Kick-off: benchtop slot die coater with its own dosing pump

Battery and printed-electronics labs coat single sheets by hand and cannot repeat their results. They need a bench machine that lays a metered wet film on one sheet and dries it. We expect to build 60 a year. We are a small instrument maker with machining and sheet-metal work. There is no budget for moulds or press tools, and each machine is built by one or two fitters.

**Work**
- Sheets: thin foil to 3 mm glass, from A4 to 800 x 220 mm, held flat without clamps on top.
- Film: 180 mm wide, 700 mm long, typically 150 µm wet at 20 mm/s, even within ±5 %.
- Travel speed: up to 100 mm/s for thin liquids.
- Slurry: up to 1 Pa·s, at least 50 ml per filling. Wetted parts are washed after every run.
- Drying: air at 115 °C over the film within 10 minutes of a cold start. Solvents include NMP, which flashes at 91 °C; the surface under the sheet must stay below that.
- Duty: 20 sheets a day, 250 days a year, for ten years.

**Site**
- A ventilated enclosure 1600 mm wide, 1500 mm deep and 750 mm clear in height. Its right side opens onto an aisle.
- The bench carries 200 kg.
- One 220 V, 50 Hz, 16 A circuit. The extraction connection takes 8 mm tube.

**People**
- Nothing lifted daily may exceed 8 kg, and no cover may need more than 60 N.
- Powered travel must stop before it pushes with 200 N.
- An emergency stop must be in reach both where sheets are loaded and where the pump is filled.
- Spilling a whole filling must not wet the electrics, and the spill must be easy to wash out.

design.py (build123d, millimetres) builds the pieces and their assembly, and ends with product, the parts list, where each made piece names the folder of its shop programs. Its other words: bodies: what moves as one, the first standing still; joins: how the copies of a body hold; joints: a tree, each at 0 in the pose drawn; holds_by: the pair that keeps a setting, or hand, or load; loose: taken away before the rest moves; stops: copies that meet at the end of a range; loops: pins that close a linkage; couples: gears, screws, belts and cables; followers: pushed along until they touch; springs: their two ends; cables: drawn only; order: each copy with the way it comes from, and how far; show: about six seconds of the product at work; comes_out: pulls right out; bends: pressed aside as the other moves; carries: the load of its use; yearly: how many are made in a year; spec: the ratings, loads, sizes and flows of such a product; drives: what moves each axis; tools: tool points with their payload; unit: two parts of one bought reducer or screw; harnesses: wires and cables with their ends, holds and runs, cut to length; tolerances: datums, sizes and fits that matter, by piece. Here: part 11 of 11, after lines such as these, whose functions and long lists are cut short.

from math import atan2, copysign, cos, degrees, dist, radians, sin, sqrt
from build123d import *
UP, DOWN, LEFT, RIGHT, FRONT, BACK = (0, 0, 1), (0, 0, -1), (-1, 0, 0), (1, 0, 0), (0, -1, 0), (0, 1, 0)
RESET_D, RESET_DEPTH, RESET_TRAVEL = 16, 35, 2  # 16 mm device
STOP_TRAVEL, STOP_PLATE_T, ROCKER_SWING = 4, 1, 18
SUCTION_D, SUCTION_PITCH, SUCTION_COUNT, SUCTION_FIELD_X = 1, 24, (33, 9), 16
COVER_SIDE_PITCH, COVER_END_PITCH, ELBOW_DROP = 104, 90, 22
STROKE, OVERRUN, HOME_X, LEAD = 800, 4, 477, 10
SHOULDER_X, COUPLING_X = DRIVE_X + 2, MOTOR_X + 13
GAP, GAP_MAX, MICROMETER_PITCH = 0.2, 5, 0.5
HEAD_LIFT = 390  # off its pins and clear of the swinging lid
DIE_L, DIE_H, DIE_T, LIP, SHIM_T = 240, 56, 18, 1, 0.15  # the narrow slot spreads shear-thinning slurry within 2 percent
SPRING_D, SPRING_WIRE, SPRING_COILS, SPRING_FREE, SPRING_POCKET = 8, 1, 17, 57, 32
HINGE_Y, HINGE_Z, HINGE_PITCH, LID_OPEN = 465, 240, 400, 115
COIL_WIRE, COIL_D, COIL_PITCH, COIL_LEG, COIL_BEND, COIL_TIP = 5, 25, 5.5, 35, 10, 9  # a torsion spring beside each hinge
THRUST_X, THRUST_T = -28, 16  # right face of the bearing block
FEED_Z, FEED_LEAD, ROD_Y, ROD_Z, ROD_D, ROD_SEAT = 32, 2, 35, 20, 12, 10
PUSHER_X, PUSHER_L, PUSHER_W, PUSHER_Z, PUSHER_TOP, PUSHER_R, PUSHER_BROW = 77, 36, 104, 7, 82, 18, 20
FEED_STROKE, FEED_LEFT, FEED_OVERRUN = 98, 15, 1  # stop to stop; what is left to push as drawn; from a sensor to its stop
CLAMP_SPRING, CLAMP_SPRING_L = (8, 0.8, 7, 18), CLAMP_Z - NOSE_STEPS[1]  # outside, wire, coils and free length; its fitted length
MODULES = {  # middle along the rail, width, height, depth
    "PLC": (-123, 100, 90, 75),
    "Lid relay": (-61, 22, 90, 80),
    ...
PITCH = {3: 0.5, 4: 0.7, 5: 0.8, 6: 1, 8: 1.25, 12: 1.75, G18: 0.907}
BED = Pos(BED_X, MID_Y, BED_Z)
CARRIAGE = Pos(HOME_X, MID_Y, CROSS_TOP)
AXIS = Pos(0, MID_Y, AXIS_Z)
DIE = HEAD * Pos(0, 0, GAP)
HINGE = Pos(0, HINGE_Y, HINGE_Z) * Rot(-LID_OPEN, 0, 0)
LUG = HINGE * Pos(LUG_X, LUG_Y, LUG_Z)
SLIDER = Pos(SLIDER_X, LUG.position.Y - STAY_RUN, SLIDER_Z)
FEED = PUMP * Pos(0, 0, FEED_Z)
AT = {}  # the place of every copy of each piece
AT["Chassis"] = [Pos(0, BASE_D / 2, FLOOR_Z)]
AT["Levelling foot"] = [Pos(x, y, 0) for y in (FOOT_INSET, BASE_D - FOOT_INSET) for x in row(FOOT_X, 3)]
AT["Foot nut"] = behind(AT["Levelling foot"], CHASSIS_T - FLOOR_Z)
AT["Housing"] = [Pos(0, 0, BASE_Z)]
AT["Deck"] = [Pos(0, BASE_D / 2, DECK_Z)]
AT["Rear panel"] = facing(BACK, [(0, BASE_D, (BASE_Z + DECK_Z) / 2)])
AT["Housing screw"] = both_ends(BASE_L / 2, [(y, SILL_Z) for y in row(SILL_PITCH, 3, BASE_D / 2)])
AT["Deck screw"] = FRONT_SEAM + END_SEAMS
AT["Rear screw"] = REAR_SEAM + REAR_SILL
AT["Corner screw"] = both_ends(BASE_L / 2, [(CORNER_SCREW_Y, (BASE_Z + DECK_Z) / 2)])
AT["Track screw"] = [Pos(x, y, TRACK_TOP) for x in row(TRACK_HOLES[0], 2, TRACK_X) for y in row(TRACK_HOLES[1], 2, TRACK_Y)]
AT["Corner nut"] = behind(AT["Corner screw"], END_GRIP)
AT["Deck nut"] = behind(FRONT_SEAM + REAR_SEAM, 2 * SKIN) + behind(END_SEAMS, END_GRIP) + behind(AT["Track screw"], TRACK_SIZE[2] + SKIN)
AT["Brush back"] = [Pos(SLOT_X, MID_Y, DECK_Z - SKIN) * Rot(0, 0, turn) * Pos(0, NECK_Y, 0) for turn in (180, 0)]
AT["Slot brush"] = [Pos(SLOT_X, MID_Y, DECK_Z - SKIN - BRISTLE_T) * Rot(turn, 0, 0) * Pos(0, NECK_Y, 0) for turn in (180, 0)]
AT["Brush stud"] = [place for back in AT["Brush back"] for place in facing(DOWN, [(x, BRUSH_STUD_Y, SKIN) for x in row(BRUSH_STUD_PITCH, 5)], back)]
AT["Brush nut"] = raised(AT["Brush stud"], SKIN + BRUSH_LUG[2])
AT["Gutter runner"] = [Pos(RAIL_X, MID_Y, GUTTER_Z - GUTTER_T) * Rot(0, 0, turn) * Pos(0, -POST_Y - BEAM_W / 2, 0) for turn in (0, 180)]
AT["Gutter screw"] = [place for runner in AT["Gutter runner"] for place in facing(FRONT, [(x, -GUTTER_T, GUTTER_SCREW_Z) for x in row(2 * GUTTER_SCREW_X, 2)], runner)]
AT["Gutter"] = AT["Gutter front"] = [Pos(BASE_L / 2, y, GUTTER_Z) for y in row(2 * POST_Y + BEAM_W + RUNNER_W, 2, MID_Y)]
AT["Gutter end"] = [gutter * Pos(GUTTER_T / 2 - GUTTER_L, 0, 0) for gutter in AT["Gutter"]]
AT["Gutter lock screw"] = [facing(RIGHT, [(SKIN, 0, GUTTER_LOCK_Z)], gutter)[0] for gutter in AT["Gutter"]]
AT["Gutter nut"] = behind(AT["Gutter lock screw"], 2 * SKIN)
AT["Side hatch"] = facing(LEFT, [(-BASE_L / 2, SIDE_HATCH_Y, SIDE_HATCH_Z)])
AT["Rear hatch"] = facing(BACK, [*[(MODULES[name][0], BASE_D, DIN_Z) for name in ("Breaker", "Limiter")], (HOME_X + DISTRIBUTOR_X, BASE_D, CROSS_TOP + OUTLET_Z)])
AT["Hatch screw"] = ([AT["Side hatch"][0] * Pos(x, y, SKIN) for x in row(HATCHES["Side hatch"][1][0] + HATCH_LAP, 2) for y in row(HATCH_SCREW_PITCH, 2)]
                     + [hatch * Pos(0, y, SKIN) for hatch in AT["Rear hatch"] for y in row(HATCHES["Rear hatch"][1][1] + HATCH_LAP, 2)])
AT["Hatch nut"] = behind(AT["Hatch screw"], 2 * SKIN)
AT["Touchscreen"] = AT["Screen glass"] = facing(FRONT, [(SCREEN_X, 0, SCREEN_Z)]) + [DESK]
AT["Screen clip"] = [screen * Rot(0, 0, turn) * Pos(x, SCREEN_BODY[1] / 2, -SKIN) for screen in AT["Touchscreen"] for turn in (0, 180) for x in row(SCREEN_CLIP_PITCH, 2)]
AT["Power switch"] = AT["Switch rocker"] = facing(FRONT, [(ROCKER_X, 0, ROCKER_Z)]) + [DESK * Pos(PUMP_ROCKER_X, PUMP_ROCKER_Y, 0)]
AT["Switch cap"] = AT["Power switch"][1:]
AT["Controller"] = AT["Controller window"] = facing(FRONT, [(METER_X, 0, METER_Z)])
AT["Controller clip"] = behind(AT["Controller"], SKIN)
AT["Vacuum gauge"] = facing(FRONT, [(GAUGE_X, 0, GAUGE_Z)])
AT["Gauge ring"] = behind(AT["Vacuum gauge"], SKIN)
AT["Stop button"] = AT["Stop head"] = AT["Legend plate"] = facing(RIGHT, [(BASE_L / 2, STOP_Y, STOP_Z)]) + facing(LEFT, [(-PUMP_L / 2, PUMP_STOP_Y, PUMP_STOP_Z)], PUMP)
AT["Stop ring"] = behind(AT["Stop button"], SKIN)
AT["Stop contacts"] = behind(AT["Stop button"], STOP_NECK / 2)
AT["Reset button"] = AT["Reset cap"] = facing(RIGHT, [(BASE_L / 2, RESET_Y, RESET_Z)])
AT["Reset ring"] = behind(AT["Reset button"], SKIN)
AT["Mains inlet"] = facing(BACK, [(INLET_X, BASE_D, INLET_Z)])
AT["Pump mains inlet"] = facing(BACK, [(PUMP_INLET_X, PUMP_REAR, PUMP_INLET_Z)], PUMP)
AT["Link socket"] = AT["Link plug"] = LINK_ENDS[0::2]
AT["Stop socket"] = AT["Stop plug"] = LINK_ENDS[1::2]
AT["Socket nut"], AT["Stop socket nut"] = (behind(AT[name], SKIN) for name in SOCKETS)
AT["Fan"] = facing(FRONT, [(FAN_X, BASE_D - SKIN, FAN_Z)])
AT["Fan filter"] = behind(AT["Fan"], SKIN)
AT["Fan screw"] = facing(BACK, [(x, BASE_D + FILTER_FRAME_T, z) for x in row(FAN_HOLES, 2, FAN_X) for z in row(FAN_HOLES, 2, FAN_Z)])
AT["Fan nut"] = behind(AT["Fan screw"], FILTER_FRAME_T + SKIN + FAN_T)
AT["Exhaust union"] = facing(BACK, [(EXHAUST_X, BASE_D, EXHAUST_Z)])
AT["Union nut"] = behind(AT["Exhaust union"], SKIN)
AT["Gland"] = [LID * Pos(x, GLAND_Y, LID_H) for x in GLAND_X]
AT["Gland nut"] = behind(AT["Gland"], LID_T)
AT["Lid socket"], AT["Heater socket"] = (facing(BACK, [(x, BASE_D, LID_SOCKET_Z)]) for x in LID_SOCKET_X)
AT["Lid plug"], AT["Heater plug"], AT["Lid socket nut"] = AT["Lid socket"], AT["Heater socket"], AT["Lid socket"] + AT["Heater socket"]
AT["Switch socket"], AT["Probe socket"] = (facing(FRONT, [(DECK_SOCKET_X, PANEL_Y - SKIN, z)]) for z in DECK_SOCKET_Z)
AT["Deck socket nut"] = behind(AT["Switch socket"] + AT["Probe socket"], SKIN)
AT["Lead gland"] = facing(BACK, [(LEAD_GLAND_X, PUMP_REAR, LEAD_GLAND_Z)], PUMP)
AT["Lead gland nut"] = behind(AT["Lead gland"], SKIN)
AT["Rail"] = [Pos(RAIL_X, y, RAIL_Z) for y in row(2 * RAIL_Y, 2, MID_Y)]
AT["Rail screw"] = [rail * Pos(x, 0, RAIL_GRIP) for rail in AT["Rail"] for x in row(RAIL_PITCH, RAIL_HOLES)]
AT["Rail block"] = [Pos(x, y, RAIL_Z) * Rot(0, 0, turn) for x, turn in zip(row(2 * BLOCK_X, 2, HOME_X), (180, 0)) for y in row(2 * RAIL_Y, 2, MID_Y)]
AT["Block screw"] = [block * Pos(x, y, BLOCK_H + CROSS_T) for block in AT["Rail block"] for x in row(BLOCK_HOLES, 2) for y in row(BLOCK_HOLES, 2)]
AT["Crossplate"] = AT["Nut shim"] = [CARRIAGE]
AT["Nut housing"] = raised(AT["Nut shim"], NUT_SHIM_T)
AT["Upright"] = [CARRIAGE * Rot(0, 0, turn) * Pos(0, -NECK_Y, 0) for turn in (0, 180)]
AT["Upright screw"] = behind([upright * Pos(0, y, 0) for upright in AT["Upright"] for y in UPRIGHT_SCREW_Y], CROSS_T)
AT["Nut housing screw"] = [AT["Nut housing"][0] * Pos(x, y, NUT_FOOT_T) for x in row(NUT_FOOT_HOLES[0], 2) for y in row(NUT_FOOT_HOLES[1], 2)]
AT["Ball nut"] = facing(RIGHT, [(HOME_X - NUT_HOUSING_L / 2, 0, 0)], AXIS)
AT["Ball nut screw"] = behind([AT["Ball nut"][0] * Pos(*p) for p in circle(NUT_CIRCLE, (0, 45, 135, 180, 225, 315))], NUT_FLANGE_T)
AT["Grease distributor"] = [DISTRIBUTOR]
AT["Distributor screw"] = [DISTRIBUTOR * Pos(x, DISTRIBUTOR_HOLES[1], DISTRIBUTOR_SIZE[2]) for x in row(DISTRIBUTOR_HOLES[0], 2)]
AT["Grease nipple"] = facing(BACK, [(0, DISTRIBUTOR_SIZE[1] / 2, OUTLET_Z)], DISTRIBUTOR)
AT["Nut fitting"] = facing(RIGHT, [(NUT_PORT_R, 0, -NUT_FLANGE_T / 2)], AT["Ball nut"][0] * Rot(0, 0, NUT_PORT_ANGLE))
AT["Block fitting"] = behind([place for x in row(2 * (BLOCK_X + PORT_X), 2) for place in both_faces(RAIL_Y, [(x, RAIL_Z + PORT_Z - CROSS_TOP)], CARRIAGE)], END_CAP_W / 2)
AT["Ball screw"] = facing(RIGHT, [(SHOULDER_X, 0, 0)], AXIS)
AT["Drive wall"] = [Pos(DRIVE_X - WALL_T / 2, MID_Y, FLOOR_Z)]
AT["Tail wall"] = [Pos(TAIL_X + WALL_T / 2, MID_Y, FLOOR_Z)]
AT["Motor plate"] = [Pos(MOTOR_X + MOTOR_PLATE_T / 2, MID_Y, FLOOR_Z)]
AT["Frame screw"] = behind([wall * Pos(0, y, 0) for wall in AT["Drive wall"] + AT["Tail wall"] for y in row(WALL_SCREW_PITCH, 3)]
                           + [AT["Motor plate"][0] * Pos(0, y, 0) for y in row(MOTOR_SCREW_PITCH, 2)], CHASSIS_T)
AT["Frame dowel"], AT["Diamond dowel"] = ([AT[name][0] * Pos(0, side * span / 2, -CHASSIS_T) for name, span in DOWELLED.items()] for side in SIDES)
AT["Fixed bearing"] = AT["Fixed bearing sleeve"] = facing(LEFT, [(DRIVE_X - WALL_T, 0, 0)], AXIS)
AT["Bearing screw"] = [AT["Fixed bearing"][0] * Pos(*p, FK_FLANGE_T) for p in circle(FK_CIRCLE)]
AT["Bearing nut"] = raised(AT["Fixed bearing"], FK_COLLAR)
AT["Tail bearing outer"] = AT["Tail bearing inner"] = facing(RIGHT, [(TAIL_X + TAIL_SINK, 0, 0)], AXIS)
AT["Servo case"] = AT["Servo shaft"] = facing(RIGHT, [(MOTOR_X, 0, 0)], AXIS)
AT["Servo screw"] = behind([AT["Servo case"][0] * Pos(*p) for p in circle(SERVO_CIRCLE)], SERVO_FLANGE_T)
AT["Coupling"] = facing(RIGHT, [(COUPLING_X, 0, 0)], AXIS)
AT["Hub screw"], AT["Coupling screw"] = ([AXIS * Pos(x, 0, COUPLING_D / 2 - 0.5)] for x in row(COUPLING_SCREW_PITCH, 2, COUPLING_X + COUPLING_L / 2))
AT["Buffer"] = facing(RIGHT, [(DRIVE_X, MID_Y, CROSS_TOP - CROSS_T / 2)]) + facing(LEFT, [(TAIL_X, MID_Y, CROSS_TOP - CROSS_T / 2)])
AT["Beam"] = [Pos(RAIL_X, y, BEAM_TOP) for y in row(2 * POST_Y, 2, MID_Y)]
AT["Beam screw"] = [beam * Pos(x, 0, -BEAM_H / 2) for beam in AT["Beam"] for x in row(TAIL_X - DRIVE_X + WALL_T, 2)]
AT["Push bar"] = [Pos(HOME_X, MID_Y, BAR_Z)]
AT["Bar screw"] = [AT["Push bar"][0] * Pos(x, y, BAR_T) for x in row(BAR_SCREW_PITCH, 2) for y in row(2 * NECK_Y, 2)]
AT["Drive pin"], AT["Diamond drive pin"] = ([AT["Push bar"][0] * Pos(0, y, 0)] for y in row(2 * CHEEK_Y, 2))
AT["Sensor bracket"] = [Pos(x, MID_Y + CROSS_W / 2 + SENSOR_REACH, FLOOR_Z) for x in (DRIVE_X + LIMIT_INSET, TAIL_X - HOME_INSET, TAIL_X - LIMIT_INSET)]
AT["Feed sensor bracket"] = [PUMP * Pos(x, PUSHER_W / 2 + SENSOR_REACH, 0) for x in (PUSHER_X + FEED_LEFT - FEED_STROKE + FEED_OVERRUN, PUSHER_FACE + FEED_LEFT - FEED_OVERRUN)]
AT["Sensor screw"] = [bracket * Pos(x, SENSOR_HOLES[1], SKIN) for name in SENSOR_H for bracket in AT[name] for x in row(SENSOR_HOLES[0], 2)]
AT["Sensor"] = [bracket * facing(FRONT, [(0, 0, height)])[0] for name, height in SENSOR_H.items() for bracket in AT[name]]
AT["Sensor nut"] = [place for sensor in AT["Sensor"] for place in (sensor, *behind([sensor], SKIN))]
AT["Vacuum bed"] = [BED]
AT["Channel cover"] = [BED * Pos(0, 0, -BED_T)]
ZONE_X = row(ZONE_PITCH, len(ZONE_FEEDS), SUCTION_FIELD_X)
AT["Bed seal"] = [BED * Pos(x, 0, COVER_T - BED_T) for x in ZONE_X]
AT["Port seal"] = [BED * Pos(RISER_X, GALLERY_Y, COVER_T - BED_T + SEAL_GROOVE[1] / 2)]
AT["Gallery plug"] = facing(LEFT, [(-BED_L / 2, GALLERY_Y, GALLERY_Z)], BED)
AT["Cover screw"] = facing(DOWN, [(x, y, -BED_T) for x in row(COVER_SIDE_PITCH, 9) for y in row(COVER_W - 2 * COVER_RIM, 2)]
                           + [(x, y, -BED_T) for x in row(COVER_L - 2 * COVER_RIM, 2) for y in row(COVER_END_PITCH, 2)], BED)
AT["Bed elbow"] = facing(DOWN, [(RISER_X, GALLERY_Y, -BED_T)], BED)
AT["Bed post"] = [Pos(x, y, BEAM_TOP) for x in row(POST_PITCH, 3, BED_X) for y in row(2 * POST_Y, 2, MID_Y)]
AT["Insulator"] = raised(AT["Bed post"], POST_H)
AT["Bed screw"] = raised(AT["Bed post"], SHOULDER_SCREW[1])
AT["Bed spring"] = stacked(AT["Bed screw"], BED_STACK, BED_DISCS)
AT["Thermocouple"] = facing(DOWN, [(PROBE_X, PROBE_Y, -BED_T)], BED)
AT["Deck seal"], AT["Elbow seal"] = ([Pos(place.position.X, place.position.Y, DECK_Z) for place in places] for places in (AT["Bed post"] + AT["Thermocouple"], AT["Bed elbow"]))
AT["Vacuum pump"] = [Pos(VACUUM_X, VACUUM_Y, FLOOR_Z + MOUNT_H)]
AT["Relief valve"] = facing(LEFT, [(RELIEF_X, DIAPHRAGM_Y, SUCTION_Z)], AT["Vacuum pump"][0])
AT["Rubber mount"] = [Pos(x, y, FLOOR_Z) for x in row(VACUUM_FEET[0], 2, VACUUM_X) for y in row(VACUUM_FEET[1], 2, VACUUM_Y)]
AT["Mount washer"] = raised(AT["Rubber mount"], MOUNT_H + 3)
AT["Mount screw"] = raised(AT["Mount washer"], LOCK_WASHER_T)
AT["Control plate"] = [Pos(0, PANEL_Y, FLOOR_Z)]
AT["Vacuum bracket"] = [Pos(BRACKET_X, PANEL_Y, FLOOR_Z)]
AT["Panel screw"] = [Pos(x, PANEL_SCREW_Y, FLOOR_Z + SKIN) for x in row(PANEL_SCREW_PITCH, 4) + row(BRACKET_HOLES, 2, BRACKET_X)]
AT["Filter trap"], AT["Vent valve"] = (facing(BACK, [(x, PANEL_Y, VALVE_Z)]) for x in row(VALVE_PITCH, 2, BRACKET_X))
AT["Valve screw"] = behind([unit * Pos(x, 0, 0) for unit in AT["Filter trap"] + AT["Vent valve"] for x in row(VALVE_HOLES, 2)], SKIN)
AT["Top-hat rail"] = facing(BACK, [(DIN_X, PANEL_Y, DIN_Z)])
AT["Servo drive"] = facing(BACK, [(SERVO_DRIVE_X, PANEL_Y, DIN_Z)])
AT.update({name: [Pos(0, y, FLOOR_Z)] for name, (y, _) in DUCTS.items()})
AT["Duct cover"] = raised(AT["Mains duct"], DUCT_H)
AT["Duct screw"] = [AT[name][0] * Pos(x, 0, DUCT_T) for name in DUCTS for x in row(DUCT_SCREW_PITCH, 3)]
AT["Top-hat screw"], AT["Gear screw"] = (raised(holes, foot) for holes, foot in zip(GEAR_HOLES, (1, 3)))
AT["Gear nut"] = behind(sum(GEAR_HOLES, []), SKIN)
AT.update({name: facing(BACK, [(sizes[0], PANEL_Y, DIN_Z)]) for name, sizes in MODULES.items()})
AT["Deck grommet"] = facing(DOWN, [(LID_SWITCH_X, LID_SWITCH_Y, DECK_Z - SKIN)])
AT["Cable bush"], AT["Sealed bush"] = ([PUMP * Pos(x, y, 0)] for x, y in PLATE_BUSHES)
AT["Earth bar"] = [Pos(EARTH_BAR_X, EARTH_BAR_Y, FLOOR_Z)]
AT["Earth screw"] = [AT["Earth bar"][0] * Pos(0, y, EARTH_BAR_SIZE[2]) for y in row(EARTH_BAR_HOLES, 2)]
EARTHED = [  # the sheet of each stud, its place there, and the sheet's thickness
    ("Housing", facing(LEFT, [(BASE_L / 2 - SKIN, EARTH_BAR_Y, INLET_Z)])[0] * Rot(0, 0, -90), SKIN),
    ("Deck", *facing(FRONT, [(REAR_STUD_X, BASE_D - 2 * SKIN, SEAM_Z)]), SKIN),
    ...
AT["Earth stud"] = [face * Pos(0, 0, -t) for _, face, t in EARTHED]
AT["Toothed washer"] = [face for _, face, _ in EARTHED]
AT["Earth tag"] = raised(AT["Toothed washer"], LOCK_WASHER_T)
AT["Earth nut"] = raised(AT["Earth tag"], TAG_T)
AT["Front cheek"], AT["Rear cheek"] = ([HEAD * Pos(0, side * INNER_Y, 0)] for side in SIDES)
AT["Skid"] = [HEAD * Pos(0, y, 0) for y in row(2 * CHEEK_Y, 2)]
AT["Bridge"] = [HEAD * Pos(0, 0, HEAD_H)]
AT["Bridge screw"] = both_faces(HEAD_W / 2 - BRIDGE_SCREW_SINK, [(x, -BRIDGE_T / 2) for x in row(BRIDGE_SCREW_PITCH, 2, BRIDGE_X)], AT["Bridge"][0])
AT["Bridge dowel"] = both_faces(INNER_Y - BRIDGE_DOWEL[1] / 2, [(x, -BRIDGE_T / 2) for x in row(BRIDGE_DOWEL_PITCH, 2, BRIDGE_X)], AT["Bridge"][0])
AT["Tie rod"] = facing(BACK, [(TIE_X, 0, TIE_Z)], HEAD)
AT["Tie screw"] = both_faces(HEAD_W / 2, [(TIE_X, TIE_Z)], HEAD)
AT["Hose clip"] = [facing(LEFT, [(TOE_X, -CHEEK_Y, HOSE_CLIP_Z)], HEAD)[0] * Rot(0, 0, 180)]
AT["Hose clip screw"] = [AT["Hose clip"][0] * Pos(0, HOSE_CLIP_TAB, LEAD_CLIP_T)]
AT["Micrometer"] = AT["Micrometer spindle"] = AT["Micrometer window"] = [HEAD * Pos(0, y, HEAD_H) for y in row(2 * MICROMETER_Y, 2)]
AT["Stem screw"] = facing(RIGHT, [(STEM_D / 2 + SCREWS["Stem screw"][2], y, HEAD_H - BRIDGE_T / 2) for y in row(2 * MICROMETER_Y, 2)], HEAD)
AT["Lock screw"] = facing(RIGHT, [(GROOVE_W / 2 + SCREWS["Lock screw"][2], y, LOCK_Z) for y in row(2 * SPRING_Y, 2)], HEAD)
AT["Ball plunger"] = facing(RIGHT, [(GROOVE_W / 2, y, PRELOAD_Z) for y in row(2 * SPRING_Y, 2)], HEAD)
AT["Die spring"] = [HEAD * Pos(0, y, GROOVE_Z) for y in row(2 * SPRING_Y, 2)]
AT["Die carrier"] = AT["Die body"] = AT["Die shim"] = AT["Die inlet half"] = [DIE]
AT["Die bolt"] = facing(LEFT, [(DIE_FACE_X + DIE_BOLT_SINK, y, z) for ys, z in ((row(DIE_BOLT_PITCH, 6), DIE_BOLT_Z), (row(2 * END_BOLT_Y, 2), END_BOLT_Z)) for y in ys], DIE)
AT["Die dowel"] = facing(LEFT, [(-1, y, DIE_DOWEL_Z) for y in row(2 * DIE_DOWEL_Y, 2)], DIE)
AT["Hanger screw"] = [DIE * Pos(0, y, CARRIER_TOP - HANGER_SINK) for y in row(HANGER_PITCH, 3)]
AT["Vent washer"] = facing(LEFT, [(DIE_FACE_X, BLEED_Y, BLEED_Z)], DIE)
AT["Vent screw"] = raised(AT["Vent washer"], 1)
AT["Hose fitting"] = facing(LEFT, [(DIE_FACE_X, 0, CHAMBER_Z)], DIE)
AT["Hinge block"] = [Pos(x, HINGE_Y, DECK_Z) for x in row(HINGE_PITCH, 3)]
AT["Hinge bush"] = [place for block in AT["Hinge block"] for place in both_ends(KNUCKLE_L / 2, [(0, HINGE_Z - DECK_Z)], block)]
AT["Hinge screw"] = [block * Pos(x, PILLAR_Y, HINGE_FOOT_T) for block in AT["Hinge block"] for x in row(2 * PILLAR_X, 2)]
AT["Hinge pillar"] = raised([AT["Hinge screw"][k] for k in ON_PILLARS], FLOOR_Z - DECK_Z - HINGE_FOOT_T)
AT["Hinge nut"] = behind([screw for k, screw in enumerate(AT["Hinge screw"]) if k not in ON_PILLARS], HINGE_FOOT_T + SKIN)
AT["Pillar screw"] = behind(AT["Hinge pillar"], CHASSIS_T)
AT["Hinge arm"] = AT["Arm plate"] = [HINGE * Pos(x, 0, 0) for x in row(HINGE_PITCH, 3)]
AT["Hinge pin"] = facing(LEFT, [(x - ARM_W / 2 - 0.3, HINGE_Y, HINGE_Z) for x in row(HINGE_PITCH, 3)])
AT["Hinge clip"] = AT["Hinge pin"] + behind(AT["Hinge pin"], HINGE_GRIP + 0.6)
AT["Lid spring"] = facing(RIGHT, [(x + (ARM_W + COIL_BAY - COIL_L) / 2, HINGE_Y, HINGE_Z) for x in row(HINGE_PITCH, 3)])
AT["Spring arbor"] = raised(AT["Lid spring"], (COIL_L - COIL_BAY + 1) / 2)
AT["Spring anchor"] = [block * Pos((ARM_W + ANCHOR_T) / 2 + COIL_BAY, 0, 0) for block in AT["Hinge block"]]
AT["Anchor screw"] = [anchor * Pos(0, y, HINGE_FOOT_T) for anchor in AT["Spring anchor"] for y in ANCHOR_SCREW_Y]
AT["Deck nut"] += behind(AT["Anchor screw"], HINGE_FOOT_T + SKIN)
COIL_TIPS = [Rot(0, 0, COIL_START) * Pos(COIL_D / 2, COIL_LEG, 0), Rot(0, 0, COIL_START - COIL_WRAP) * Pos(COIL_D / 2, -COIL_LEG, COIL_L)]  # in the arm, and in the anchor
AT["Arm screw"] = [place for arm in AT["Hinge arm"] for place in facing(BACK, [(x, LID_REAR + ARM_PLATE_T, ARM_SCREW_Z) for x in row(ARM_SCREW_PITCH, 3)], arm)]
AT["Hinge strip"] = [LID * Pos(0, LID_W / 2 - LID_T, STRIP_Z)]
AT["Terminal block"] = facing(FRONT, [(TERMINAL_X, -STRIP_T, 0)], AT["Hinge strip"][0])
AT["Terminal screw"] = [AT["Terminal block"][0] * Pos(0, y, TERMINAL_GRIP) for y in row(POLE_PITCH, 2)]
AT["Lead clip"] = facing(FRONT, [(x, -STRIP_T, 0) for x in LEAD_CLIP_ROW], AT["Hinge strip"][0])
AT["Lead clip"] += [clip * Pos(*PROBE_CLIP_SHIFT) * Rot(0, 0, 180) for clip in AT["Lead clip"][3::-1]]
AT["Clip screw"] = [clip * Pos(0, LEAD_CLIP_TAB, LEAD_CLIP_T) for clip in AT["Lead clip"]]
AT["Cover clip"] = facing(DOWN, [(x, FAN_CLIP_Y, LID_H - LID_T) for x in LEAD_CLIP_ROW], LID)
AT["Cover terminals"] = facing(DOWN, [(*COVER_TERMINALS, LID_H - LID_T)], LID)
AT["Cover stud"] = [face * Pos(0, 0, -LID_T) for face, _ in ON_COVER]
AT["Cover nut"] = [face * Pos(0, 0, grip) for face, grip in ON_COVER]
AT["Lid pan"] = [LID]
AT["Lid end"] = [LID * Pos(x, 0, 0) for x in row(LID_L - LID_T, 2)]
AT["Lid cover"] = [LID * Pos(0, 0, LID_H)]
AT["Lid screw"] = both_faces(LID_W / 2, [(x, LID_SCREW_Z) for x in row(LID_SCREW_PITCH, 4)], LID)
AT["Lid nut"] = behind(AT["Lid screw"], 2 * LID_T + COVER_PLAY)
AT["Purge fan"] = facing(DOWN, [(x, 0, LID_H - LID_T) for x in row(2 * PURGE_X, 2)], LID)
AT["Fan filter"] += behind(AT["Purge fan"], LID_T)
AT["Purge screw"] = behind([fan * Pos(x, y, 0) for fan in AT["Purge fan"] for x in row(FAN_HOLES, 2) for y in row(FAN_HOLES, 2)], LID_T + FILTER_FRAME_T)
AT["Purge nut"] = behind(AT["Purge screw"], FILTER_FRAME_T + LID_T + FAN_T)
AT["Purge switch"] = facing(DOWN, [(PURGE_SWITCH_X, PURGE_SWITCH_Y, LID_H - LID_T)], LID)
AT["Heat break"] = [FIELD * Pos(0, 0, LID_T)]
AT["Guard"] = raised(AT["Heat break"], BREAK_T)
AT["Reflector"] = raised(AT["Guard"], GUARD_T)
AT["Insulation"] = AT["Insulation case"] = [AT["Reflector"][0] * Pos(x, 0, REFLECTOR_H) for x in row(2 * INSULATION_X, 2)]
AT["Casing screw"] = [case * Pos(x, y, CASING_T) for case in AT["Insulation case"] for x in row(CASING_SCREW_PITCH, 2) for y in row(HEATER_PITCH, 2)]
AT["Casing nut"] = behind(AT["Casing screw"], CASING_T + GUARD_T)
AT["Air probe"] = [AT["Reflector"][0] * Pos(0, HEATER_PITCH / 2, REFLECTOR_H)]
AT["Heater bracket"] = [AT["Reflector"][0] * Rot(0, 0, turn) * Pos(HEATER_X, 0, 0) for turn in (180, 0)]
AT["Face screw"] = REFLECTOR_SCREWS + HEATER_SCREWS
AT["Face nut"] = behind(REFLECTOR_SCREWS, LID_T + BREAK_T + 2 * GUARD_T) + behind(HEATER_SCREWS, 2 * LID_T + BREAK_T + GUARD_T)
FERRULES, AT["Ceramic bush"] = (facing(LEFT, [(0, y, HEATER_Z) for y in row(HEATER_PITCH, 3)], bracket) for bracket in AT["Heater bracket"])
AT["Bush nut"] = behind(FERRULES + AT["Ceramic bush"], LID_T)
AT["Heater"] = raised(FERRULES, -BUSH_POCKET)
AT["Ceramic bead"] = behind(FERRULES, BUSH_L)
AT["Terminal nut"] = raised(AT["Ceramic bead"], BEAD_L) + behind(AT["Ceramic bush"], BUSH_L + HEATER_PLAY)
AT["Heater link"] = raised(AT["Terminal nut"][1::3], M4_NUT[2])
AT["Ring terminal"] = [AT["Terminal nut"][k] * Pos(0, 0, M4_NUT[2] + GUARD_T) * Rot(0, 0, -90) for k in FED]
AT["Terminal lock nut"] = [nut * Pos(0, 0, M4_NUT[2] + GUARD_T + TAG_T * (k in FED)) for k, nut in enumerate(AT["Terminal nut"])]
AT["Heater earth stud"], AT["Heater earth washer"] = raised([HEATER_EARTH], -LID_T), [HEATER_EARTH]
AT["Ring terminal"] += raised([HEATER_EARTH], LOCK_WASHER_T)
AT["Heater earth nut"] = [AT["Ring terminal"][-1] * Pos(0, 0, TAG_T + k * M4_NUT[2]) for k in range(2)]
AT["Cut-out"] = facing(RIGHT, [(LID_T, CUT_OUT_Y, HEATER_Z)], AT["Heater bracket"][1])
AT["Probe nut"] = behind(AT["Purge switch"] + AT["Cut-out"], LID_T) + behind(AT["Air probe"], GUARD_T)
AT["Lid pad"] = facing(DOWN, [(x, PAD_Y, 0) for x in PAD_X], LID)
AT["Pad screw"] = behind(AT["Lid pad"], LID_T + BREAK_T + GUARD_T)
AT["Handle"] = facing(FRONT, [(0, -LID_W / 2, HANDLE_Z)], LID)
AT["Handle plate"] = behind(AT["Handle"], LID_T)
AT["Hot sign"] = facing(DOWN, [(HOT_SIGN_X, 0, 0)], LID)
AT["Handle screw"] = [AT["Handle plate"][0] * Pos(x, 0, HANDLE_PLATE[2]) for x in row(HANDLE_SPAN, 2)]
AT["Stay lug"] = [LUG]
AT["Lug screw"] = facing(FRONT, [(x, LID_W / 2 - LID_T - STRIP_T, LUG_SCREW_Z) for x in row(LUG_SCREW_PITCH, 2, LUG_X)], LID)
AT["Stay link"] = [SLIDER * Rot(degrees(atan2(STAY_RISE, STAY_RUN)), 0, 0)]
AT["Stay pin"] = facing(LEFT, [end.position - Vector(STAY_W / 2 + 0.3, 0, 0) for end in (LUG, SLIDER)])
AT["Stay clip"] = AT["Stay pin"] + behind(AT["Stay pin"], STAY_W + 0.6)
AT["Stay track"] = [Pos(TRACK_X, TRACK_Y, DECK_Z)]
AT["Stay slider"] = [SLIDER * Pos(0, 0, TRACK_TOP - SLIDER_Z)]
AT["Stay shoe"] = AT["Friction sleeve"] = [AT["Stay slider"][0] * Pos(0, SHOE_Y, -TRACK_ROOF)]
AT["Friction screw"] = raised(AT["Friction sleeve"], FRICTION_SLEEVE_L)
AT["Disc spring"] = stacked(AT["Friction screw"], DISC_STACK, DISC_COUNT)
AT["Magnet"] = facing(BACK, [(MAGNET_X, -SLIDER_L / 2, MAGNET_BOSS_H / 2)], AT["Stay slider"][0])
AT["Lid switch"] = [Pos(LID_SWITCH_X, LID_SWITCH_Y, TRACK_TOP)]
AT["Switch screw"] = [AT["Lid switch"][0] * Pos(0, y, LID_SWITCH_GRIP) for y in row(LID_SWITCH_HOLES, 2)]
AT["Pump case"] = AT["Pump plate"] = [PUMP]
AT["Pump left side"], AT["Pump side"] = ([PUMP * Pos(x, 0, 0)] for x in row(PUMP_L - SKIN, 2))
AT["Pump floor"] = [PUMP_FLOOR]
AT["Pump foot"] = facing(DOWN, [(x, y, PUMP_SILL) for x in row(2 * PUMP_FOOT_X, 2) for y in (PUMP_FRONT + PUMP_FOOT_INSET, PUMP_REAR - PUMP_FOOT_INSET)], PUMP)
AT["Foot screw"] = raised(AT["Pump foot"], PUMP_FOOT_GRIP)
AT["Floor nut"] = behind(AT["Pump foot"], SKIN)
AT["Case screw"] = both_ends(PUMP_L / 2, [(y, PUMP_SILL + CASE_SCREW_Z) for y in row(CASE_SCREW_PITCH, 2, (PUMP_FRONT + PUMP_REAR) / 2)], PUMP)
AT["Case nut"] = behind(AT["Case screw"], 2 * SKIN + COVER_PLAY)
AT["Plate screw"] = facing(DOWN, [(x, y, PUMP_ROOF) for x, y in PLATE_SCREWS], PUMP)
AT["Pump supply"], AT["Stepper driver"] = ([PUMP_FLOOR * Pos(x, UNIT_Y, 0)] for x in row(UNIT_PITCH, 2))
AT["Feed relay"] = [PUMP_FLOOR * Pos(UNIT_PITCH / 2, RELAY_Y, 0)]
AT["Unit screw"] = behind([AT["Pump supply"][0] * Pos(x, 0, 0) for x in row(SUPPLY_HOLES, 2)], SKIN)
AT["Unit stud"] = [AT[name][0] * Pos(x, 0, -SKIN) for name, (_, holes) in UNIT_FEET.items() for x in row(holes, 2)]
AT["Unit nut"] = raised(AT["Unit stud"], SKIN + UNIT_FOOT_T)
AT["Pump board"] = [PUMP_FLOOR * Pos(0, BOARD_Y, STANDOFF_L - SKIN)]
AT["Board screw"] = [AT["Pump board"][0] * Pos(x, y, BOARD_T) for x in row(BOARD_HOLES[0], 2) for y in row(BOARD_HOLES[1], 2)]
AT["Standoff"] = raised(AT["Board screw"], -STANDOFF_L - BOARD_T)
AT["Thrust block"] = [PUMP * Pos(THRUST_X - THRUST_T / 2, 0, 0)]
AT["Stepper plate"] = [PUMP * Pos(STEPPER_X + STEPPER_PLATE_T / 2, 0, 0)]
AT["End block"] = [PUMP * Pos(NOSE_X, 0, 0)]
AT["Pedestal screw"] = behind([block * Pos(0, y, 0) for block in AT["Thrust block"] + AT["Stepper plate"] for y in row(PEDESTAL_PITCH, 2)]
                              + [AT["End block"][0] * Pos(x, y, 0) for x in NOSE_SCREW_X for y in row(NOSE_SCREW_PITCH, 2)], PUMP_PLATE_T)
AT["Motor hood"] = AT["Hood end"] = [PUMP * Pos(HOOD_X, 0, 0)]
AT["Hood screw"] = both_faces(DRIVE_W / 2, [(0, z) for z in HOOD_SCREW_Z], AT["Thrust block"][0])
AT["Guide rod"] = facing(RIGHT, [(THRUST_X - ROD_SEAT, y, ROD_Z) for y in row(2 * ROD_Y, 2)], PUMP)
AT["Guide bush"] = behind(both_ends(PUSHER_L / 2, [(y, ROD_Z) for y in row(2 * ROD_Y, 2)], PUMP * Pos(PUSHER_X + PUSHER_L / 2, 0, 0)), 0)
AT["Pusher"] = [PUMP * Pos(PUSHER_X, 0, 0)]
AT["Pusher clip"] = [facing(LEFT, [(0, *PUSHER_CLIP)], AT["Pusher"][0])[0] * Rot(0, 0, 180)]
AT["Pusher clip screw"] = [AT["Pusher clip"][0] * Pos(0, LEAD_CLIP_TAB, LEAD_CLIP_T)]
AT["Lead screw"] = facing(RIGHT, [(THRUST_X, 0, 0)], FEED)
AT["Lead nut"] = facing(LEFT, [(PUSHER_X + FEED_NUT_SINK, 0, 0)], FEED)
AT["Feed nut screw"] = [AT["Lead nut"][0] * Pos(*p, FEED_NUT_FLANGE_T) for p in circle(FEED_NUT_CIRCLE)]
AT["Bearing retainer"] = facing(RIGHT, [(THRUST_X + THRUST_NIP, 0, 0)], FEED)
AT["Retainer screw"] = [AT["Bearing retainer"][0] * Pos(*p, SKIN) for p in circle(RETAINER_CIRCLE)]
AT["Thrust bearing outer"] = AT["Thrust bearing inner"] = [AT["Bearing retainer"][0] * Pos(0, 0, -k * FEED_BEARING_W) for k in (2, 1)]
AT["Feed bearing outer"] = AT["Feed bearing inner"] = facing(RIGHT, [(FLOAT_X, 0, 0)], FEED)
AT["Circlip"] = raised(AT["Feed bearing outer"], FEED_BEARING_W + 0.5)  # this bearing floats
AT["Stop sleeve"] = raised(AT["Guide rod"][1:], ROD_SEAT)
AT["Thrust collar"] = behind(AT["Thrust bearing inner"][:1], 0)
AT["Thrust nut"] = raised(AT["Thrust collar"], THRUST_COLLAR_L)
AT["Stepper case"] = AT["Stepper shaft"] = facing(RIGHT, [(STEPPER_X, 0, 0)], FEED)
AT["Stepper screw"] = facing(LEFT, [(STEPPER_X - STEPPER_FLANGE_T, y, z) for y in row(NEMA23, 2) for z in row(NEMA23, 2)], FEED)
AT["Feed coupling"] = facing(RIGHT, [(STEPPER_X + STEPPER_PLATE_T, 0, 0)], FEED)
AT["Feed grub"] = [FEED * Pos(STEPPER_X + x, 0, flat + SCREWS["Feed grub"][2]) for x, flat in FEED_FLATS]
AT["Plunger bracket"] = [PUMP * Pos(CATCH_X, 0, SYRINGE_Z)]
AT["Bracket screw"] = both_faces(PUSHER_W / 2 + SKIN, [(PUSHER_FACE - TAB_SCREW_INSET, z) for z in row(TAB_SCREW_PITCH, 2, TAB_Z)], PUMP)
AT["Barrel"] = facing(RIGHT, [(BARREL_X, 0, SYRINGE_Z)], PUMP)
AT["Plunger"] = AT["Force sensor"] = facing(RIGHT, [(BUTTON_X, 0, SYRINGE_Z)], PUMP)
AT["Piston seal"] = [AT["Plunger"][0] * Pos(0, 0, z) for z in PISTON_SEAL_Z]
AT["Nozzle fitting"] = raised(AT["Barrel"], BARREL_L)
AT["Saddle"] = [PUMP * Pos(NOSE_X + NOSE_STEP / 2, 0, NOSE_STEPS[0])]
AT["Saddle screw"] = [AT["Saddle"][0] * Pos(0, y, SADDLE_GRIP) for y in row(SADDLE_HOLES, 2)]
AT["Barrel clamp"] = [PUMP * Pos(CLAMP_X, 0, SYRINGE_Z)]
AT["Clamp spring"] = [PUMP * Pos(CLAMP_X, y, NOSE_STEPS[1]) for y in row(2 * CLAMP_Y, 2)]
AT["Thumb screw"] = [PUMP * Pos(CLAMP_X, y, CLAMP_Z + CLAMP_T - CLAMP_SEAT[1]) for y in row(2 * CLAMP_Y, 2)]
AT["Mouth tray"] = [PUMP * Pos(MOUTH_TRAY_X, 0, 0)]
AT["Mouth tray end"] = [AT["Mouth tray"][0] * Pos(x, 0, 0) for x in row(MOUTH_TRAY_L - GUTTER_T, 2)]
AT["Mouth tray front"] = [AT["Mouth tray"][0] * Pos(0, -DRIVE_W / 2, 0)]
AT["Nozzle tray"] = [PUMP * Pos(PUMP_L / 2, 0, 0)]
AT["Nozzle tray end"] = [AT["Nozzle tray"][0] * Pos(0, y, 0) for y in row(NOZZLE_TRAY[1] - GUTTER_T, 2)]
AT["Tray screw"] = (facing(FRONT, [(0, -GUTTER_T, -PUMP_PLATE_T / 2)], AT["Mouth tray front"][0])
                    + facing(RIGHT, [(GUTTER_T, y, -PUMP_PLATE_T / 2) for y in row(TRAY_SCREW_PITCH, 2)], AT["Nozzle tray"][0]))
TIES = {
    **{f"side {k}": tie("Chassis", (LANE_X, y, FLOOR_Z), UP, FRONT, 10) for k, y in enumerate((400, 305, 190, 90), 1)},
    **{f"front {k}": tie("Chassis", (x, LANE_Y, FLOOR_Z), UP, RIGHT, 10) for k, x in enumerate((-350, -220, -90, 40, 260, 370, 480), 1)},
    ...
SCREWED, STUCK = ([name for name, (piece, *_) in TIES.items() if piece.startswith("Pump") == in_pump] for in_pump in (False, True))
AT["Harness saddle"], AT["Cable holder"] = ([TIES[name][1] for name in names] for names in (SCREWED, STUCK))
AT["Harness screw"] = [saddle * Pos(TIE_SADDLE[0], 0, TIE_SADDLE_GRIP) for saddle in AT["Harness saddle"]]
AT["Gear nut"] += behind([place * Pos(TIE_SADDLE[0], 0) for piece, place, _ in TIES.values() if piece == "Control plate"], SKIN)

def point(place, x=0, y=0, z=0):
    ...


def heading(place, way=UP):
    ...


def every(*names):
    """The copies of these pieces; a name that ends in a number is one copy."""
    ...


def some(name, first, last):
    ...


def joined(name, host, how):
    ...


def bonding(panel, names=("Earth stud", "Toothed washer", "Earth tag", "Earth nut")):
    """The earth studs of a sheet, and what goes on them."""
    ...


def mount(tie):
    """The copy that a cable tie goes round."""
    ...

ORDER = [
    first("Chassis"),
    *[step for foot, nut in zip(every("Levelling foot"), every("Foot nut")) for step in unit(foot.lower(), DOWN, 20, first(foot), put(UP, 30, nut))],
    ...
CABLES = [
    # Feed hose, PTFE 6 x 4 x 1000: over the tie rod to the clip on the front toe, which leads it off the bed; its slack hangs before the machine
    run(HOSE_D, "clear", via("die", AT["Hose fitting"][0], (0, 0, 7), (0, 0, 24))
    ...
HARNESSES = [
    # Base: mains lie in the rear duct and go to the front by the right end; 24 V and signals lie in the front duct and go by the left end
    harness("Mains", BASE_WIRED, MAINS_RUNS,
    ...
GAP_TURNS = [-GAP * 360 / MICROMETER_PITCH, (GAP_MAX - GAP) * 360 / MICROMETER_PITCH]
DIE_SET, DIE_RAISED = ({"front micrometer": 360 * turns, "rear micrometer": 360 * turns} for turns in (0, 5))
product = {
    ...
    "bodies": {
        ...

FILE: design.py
        "head": every("Front cheek", "Rear cheek", "Skid", "Bridge", "Bridge screw", "Bridge dowel", "Tie rod", "Tie screw", "Micrometer", "Micrometer window",
                      "Stem screw", "Die spring", "Ball plunger", "Hose clip", "Hose clip screw"),
        "front lock": ["Lock screw-1"],
        "rear lock": ["Lock screw-2"],
        "die": every("Die carrier", "Die body", "Die shim", "Die inlet half", "Die bolt", "Die dowel", "Hanger screw", "Vent washer", "Vent screw", "Hose fitting-1"),
        "front thimble": ["Micrometer spindle-1"],
        "rear thimble": ["Micrometer spindle-2"],
        "lid": every("Lid pan", "Lid end", "Lid cover", "Lid screw", "Lid nut", "Guard", "Reflector", "Insulation", "Heater bracket", "Face screw", "Face nut", "Ceramic bush", "Bush nut",
                     "Heater", "Terminal nut", "Cut-out", "Probe nut", "Lid pad", "Pad screw", "Handle", "Handle plate", "Handle screw",
                     "Hinge arm", "Arm plate", "Arm screw", "Hinge strip", "Heat break", "Ceramic bead", "Heater link", "Purge fan", "Purge screw", "Purge nut", "Purge switch",
                     "Ring terminal", "Terminal lock nut", "Stay lug", "Lug screw", "Gland", "Gland nut", "Terminal block", "Terminal screw", "Lead clip", "Clip screw",
                     "Cover clip", "Cover terminals", "Cover stud", "Cover nut",
                     "Insulation case", "Casing screw", "Casing nut", "Air probe", "Hot sign", *some("Fan filter", 2, 3),
                     "Heater earth stud", "Heater earth washer", "Heater earth nut", *bonding("Lid pan"), *bonding("Lid cover")),
        "stay": every("Stay link", "Stay pin", "Stay clip"),  # the pins float between their clips
        "slider": every("Stay slider", "Stay shoe", "Friction sleeve", "Disc spring", "Friction screw", "Magnet"),
        "pusher": every("Pusher", "Guide bush", "Lead nut", "Feed nut screw", "Plunger bracket", "Bracket screw", "Force sensor", "Plunger", "Piston seal", "Pusher clip", "Pusher clip screw"),
        "lead screw": every("Lead screw", "Feed bearing inner", "Thrust bearing inner", "Thrust collar", "Thrust nut", "Feed coupling", "Feed grub", "Stepper shaft"),
        "clamp": ["Barrel clamp-1"],
        "front thumb screw": ["Thumb screw-1"],
        "rear thumb screw": ["Thumb screw-2"],
        "stop head": ["Stop head-1"],
        "pump stop head": ["Stop head-2"],
        "reset cap": ["Reset cap-1"],
        "coater rocker": ["Switch rocker-1"],
        "pump rocker": ["Switch rocker-2"],
    },
    "joins": [
        *joined("Corner nut", "Rear panel-1", "press"), *joined("Deck nut", "Deck-1", "press"), *joined("Gear nut", "Control plate-1", "press"),
        *joined("Lid nut", "Lid cover-1", "press"), *joined("Hinge nut", "Deck-1", "press"), *joined("Brush stud", "Deck-1", "press"),
        *joined("Gutter nut", "Housing-1", "press"), *joined("Heater earth stud", "Heater bracket-1", "press"), *[[f"Slot brush-{k}", f"Brush back-{k}", "crimp"] for k in (1, 2)],
        *[join for name in ("Floor nut", "Case nut", "Standoff", "Unit stud") for join in joined(name, "Pump floor-1", "press")],
        *[[stud, f"{case}-1", "press"] for stud, (case, *_) in zip(every("Earth stud"), EARTHED)],
        *joined("Cable bush", "Pump plate-1", "snap"), ["Deck grommet-1", "Deck-1", "snap"],
        *joined("Sealed bush", "Pump plate-1", "snap"), *joined("Switch cap", "Pump case-1", "glue"), *joined("Hot sign", "Lid pan-1", "glue"),
        *[[nut, "Housing-1" if k < 4 else "Rear panel-1", "press"] for k, nut in enumerate(every("Hatch nut"))],
        *[[f"{name}-{k}", f"Gutter-{k}", "weld"] for name in ("Gutter end", "Gutter front") for k in (1, 2)],  # TIG, tight
        *joined("Mouth tray end", "Mouth tray-1", "weld"), *joined("Mouth tray front", "Mouth tray-1", "weld"), *joined("Nozzle tray end", "Nozzle tray-1", "weld"),  # likewise
        *joined("Deck seal", "Deck-1", "glue"), *joined("Elbow seal", "Deck-1", "glue"), *[[f"Stop contacts-{k}", f"Stop button-{k}", "clamp"] for k in (1, 2)],
        *joined("Diamond dowel", "Chassis-1", "press"), *joined("Diamond drive pin", "Push bar-1", "press"),
        *[[mount(name), TIES[name][0] + "-1", "glue"] for name in STUCK], *joined("Cover stud", "Lid cover-1", "press"), ["Duct cover-1", "Mains duct-1", "snap"],
        *joined("Bridge dowel", "Bridge-1", "press"), *[[bush, f"Hinge block-{k // 2 + 1}", "press"] for k, bush in enumerate(every("Hinge bush"))],
        *joined("Frame dowel", "Chassis-1", "press"), *joined("Drive pin", "Push bar-1", "press"), *joined("Die dowel", "Die body-1", "press"), *joined("Guide bush", "Pusher-1", "press"),
        ["Tail bearing inner-1", "Ball screw-1", "press"], ["Feed bearing inner-1", "Lead screw-1", "press"], ["Stop sleeve-1", "Guide rod-2", "press"],
        *[[plate, arm, "weld"] for plate, arm in zip(every("Arm plate"), every("Hinge arm"))],  # TIG, dressed flush
        *joined("Lid end", "Lid pan-1", "weld"), ["Pump side-1", "Pump case-1", "weld"], ["Pump left side-1", "Pump case-1", "weld"], ["Hood end-1", "Motor hood-1", "weld"],  # TIG, dressed flush
        ["Skid-1", "Front cheek-1", "glue"], ["Skid-2", "Rear cheek-1", "glue"], ["Magnet-1", "Stay slider-1", "glue"], ["Force sensor-1", "Pusher-1", "glue"],
        *[[f"{name}-1", "Top-hat rail-1", "snap"] for name in MODULES],
        ["Power switch-1", "Housing-1", "snap"], ["Power switch-2", "Pump case-1", "snap"], ["Mains inlet-1", "Rear panel-1", "snap"], ["Pump mains inlet-1", "Pump case-1", "snap"],
        *[[clip, f"Touchscreen-{k // 4 + 1}", "clamp"] for k, clip in enumerate(every("Screen clip"))], ["Controller clip-1", "Controller-1", "clamp"],
    ],
    "joints": [
        {"name": "traverse", "type": "slide", "on": "frame", "moves": "carriage", "at": point(CARRIAGE), "axis": LEFT, "range": [-OVERRUN, STROKE + OVERRUN]},
        {"name": "ball screw", "type": "hinge", "on": "frame", "moves": "ball screw", "at": point(AXIS, SHOULDER_X), "axis": RIGHT},
        # The head is lifted off its pins by hand, and set aside before the lid shuts
        {"name": "head lift", "type": "slide", "on": "carriage", "moves": "head", "at": point(AT["Push bar"][0]), "axis": UP, "range": [0, HEAD_LIFT], "loose": True},
        {"name": "gap", "type": "slide", "on": "head", "moves": "die", "at": point(DIE, z=DIE_H), "axis": UP, "range": [-GAP, GAP_MAX - GAP]},
        *[{"name": f"{side} micrometer", "type": "screw", "on": "head", "moves": f"{side} thimble", "at": point(place), "axis": UP, "pitch": MICROMETER_PITCH, "range": GAP_TURNS}
          for side, place in zip(("front", "rear"), AT["Micrometer"])],
        *[{"name": f"{side} lock", "type": "screw", "on": "head", "moves": f"{side} lock", "at": point(place), "axis": RIGHT, "pitch": PITCH[5],
           "range": [-14, 12 * 360], "comes_out": True}
          for side, place in zip(("front", "rear"), AT["Lock screw"])],
        # Open, the lid leans on all three hinge blocks, past centre; on the way the springs balance it, and the shoe holds it
        {"name": "lid", "type": "hinge", "on": "frame", "moves": "lid", "at": point(HINGE), "axis": RIGHT, "range": [0, LID_OPEN], "holds_by": ["Stay shoe-1", "Stay track-1"]},
        {"name": "stay", "type": "hinge", "on": "lid", "moves": "stay", "at": point(LUG), "axis": RIGHT},
        {"name": "stay slider", "type": "slide", "on": "frame", "moves": "slider", "at": point(SLIDER), "axis": FRONT},
        {"name": "feed", "type": "slide", "on": "frame", "moves": "pusher", "at": point(FEED, PUSHER_X), "axis": RIGHT, "range": [FEED_LEFT - FEED_STROKE, FEED_LEFT]},
        {"name": "lead screw", "type": "hinge", "on": "frame", "moves": "lead screw", "at": point(FEED, THRUST_X), "axis": RIGHT},
        *[{"name": f"{side} thumb screw", "type": "screw", "on": "frame", "moves": f"{side} thumb screw", "at": point(place), "axis": UP, "pitch": PITCH[4],
           "range": [0, 20 * 360], "comes_out": True}
          for side, place in zip(("front", "rear"), AT["Thumb screw"])],
        # With the clamp off, barrel and plunger lift out as one
        {"name": "clamp", "type": "slide", "on": "frame", "moves": "clamp", "at": point(AT["Barrel clamp"][0]), "axis": UP, "range": [0, CLAMP_SPRING[3] - CLAMP_SPRING_L]},
        *[{"name": name, "type": "slide", "on": "frame", "moves": f"{name} head", "at": point(place), "axis": heading(place, DOWN), "range": [0, STOP_TRAVEL],
           "holds_by": [f"Stop head-{k}", f"Stop button-{k}"]} for k, name, place in zip((1, 2), ("stop", "pump stop"), AT["Stop head"])],
        {"name": "reset", "type": "slide", "on": "frame", "moves": "reset cap", "at": point(AT["Reset cap"][0]), "axis": LEFT, "range": [0, RESET_TRAVEL]},
        *[{"name": f"{case} power", "type": "hinge", "on": "frame", "moves": f"{case} rocker", "at": point(place), "axis": LEFT, "range": [0, ROCKER_SWING],
           "holds_by": [f"Switch rocker-{k}", f"Power switch-{k}"]} for k, case, place in zip((1, 2), ("coater", "pump"), AT["Switch rocker"])],
    ],
    "stops": [
        {"joint": "traverse", "at": -OVERRUN, "between": ["Crossplate-1", "Buffer-2"]},
        {"joint": "traverse", "at": STROKE + OVERRUN, "between": ["Crossplate-1", "Buffer-1"]},
        {"joint": "feed", "at": FEED_LEFT - FEED_STROKE, "between": ["Pusher-1", "Stop sleeve-1"]},
        {"joint": "feed", "at": FEED_LEFT, "between": ["Plunger-1", "Barrel-1"]},
        {"joint": "lid", "at": 0, "between": ["Hinge arm-2", "Hinge block-2"]},
        {"joint": "lid", "at": LID_OPEN, "between": ["Lid pad-1", "Vacuum bed-1"]},
        {"joint": "stop", "at": STOP_TRAVEL, "between": ["Stop head-1", "Stop button-1"]},
        {"joint": "pump stop", "at": STOP_TRAVEL, "between": ["Stop head-2", "Stop button-2"]},
        {"joint": "reset", "at": RESET_TRAVEL, "between": ["Reset cap-1", "Reset button-1"]},
    ],
    "loops": [{"between": ["stay", "slider"], "at": point(SLIDER), "axis": RIGHT}],
    "bends": [list(pair) for pair in zip(every("Slot brush"), every("Upright"))],
    "couples": [
        {"follows": "ball screw", "drive": "traverse", "ratio": 360 / LEAD, "between": ["Ball screw-1", "Ball nut-1"], "unit": True},
        {"follows": "lead screw", "drive": "feed", "ratio": -360 / FEED_LEAD, "between": ["Lead screw-1", "Lead nut-1"], "unit": True},
    ],
    "followers": [{"joint": "gap", "between": every("Die carrier", "Micrometer spindle"), "toward": 1},
                  {"joint": "clamp", "between": every("Barrel clamp", "Thumb screw"), "toward": 1}],
    "springs": [{"copy": copy, "from": [seat, point(place)], "to": [lifted, point(place, z=length)]}
                for name, seat, lifted, length in (("Die spring", "head", "die", SPRING_POCKET + GAP), ("Clamp spring", "frame", "clamp", CLAMP_SPRING_L))
                for copy, place in zip(every(name), AT[name])]
               + [{"copy": copy, "from": ["frame", point(place * COIL_TIPS[1], z=COIL_BEND + COIL_TIP)], "to": ["lid", point(place * COIL_TIPS[0], z=-COIL_BEND - COIL_TIP)]}
                  for copy, place in zip(every("Lid spring"), AT["Lid spring"])],
    "drives": [
        {"joint": "traverse", "by": ["Servo case-1", "Servo shaft-1"], "rated": 360, "peak": 1080, "speed": 120, "brake": False},
        {"joint": "feed", "by": ["Stepper case-1", "Stepper shaft-1"], "rated": 550, "peak": 800, "speed": 5, "brake": False},  # the driver's current is set to this
    ],
    "tools": [{"on": "Push bar-1", "at": point(AT["Push bar"][0]), "payload_kg": 10}],
    "tolerances": {"together": [["Die body", "Die inlet half"]]},  # a numbered pair: the dowel holes are reamed through both halves, bolted up
    "order": ORDER,
    "cables": CABLES,
    "harnesses": HARNESSES,
    "show": [
        {"move": {"feed": -60, **DIE_RAISED}, "seconds": 0.7},  # fill the syringe, raise the die
        {"move": DIE_SET, "seconds": 0.4},  # set the gap
        {"move": {"traverse": STROKE, "feed": 0}, "seconds": 2.2, "steady": True},  # coat
        {"move": {"feed": -2, **DIE_RAISED}, "seconds": 0.3},  # suck back, and raise the die off the film
        {"move": {"head lift": HEAD_LIFT}, "seconds": 0.4},
        {"move": {"lid": LID_OPEN}, "seconds": 0.8},  # dry
        {"move": {"lid": 0}, "seconds": 0.7},
        {"move": {"head lift": 0}, "seconds": 0.4},
        {"move": {"traverse": 0}, "seconds": 0.8},
        {"move": {"feed": 0, **DIE_SET}, "seconds": 0.3},
    ],
    "carries": [{"on": ["Vacuum bed-1"], "newtons": 200}],  # hands that smooth the sheet
    "spec": {
        "grams": 140000,
        "size": [1400, None, 560],
        "volts": 220,
        "watts": 2300,
        "hot": {copy: 390 for copy in every("Heater")},  # at full power, in the least purge; the controller holds the air at 130 at most
        "mates": [["Housing-1", "cutout 48"], ["Housing-1", "22 hole"], ["Chassis-1", "rail bed 15"], ["Crossplate-1", "square block 15 table"],
                  ["Nut housing-1", "nut housing 16"], ["Drive wall-1", "FK 12 mount"], ["Stepper plate-1", "NEMA 23 mount"],
                  ["Die inlet half-1", "G1/8 port"], ["Channel cover-1", "G1/8 port"], ["Motor plate-1", "servo 60 input"],
                  ["Sensor bracket-1", "sensor bracket M8"], ["Link socket-1", "M12 male"], ["Pump left side-1", "22 hole"]],
        "work": [{"drive": "traverse", "by": "motor", "out": "traverse", "travel": STROKE, "newtons": 100, "rated": 360},
                 {"drive": "feed", "by": "motor", "out": "feed", "travel": FEED_STROKE, "newtons": 370, "rated": 550}],
        "loads": [{"in": "Barrel-1", "bar": 6}, {"in": "Die inlet half-1", "bar": 6}],
        "flows": [{"of": "slurry", "bar": 6, "in": point(AT["Hose fitting"][0], z=4), "out": point(DIE, -(DIE_T + SHIM_T) / 2, 0, 1), "bore": SHIM_T},
                  {"of": "air", "bar": 0.18, "in": point(BED, ZONE_X[-1], z=-2), "out": point(AT["Bed elbow"][0], -20, 0, ELBOW_DROP), "bore": SUCTION_D}],
    },
}
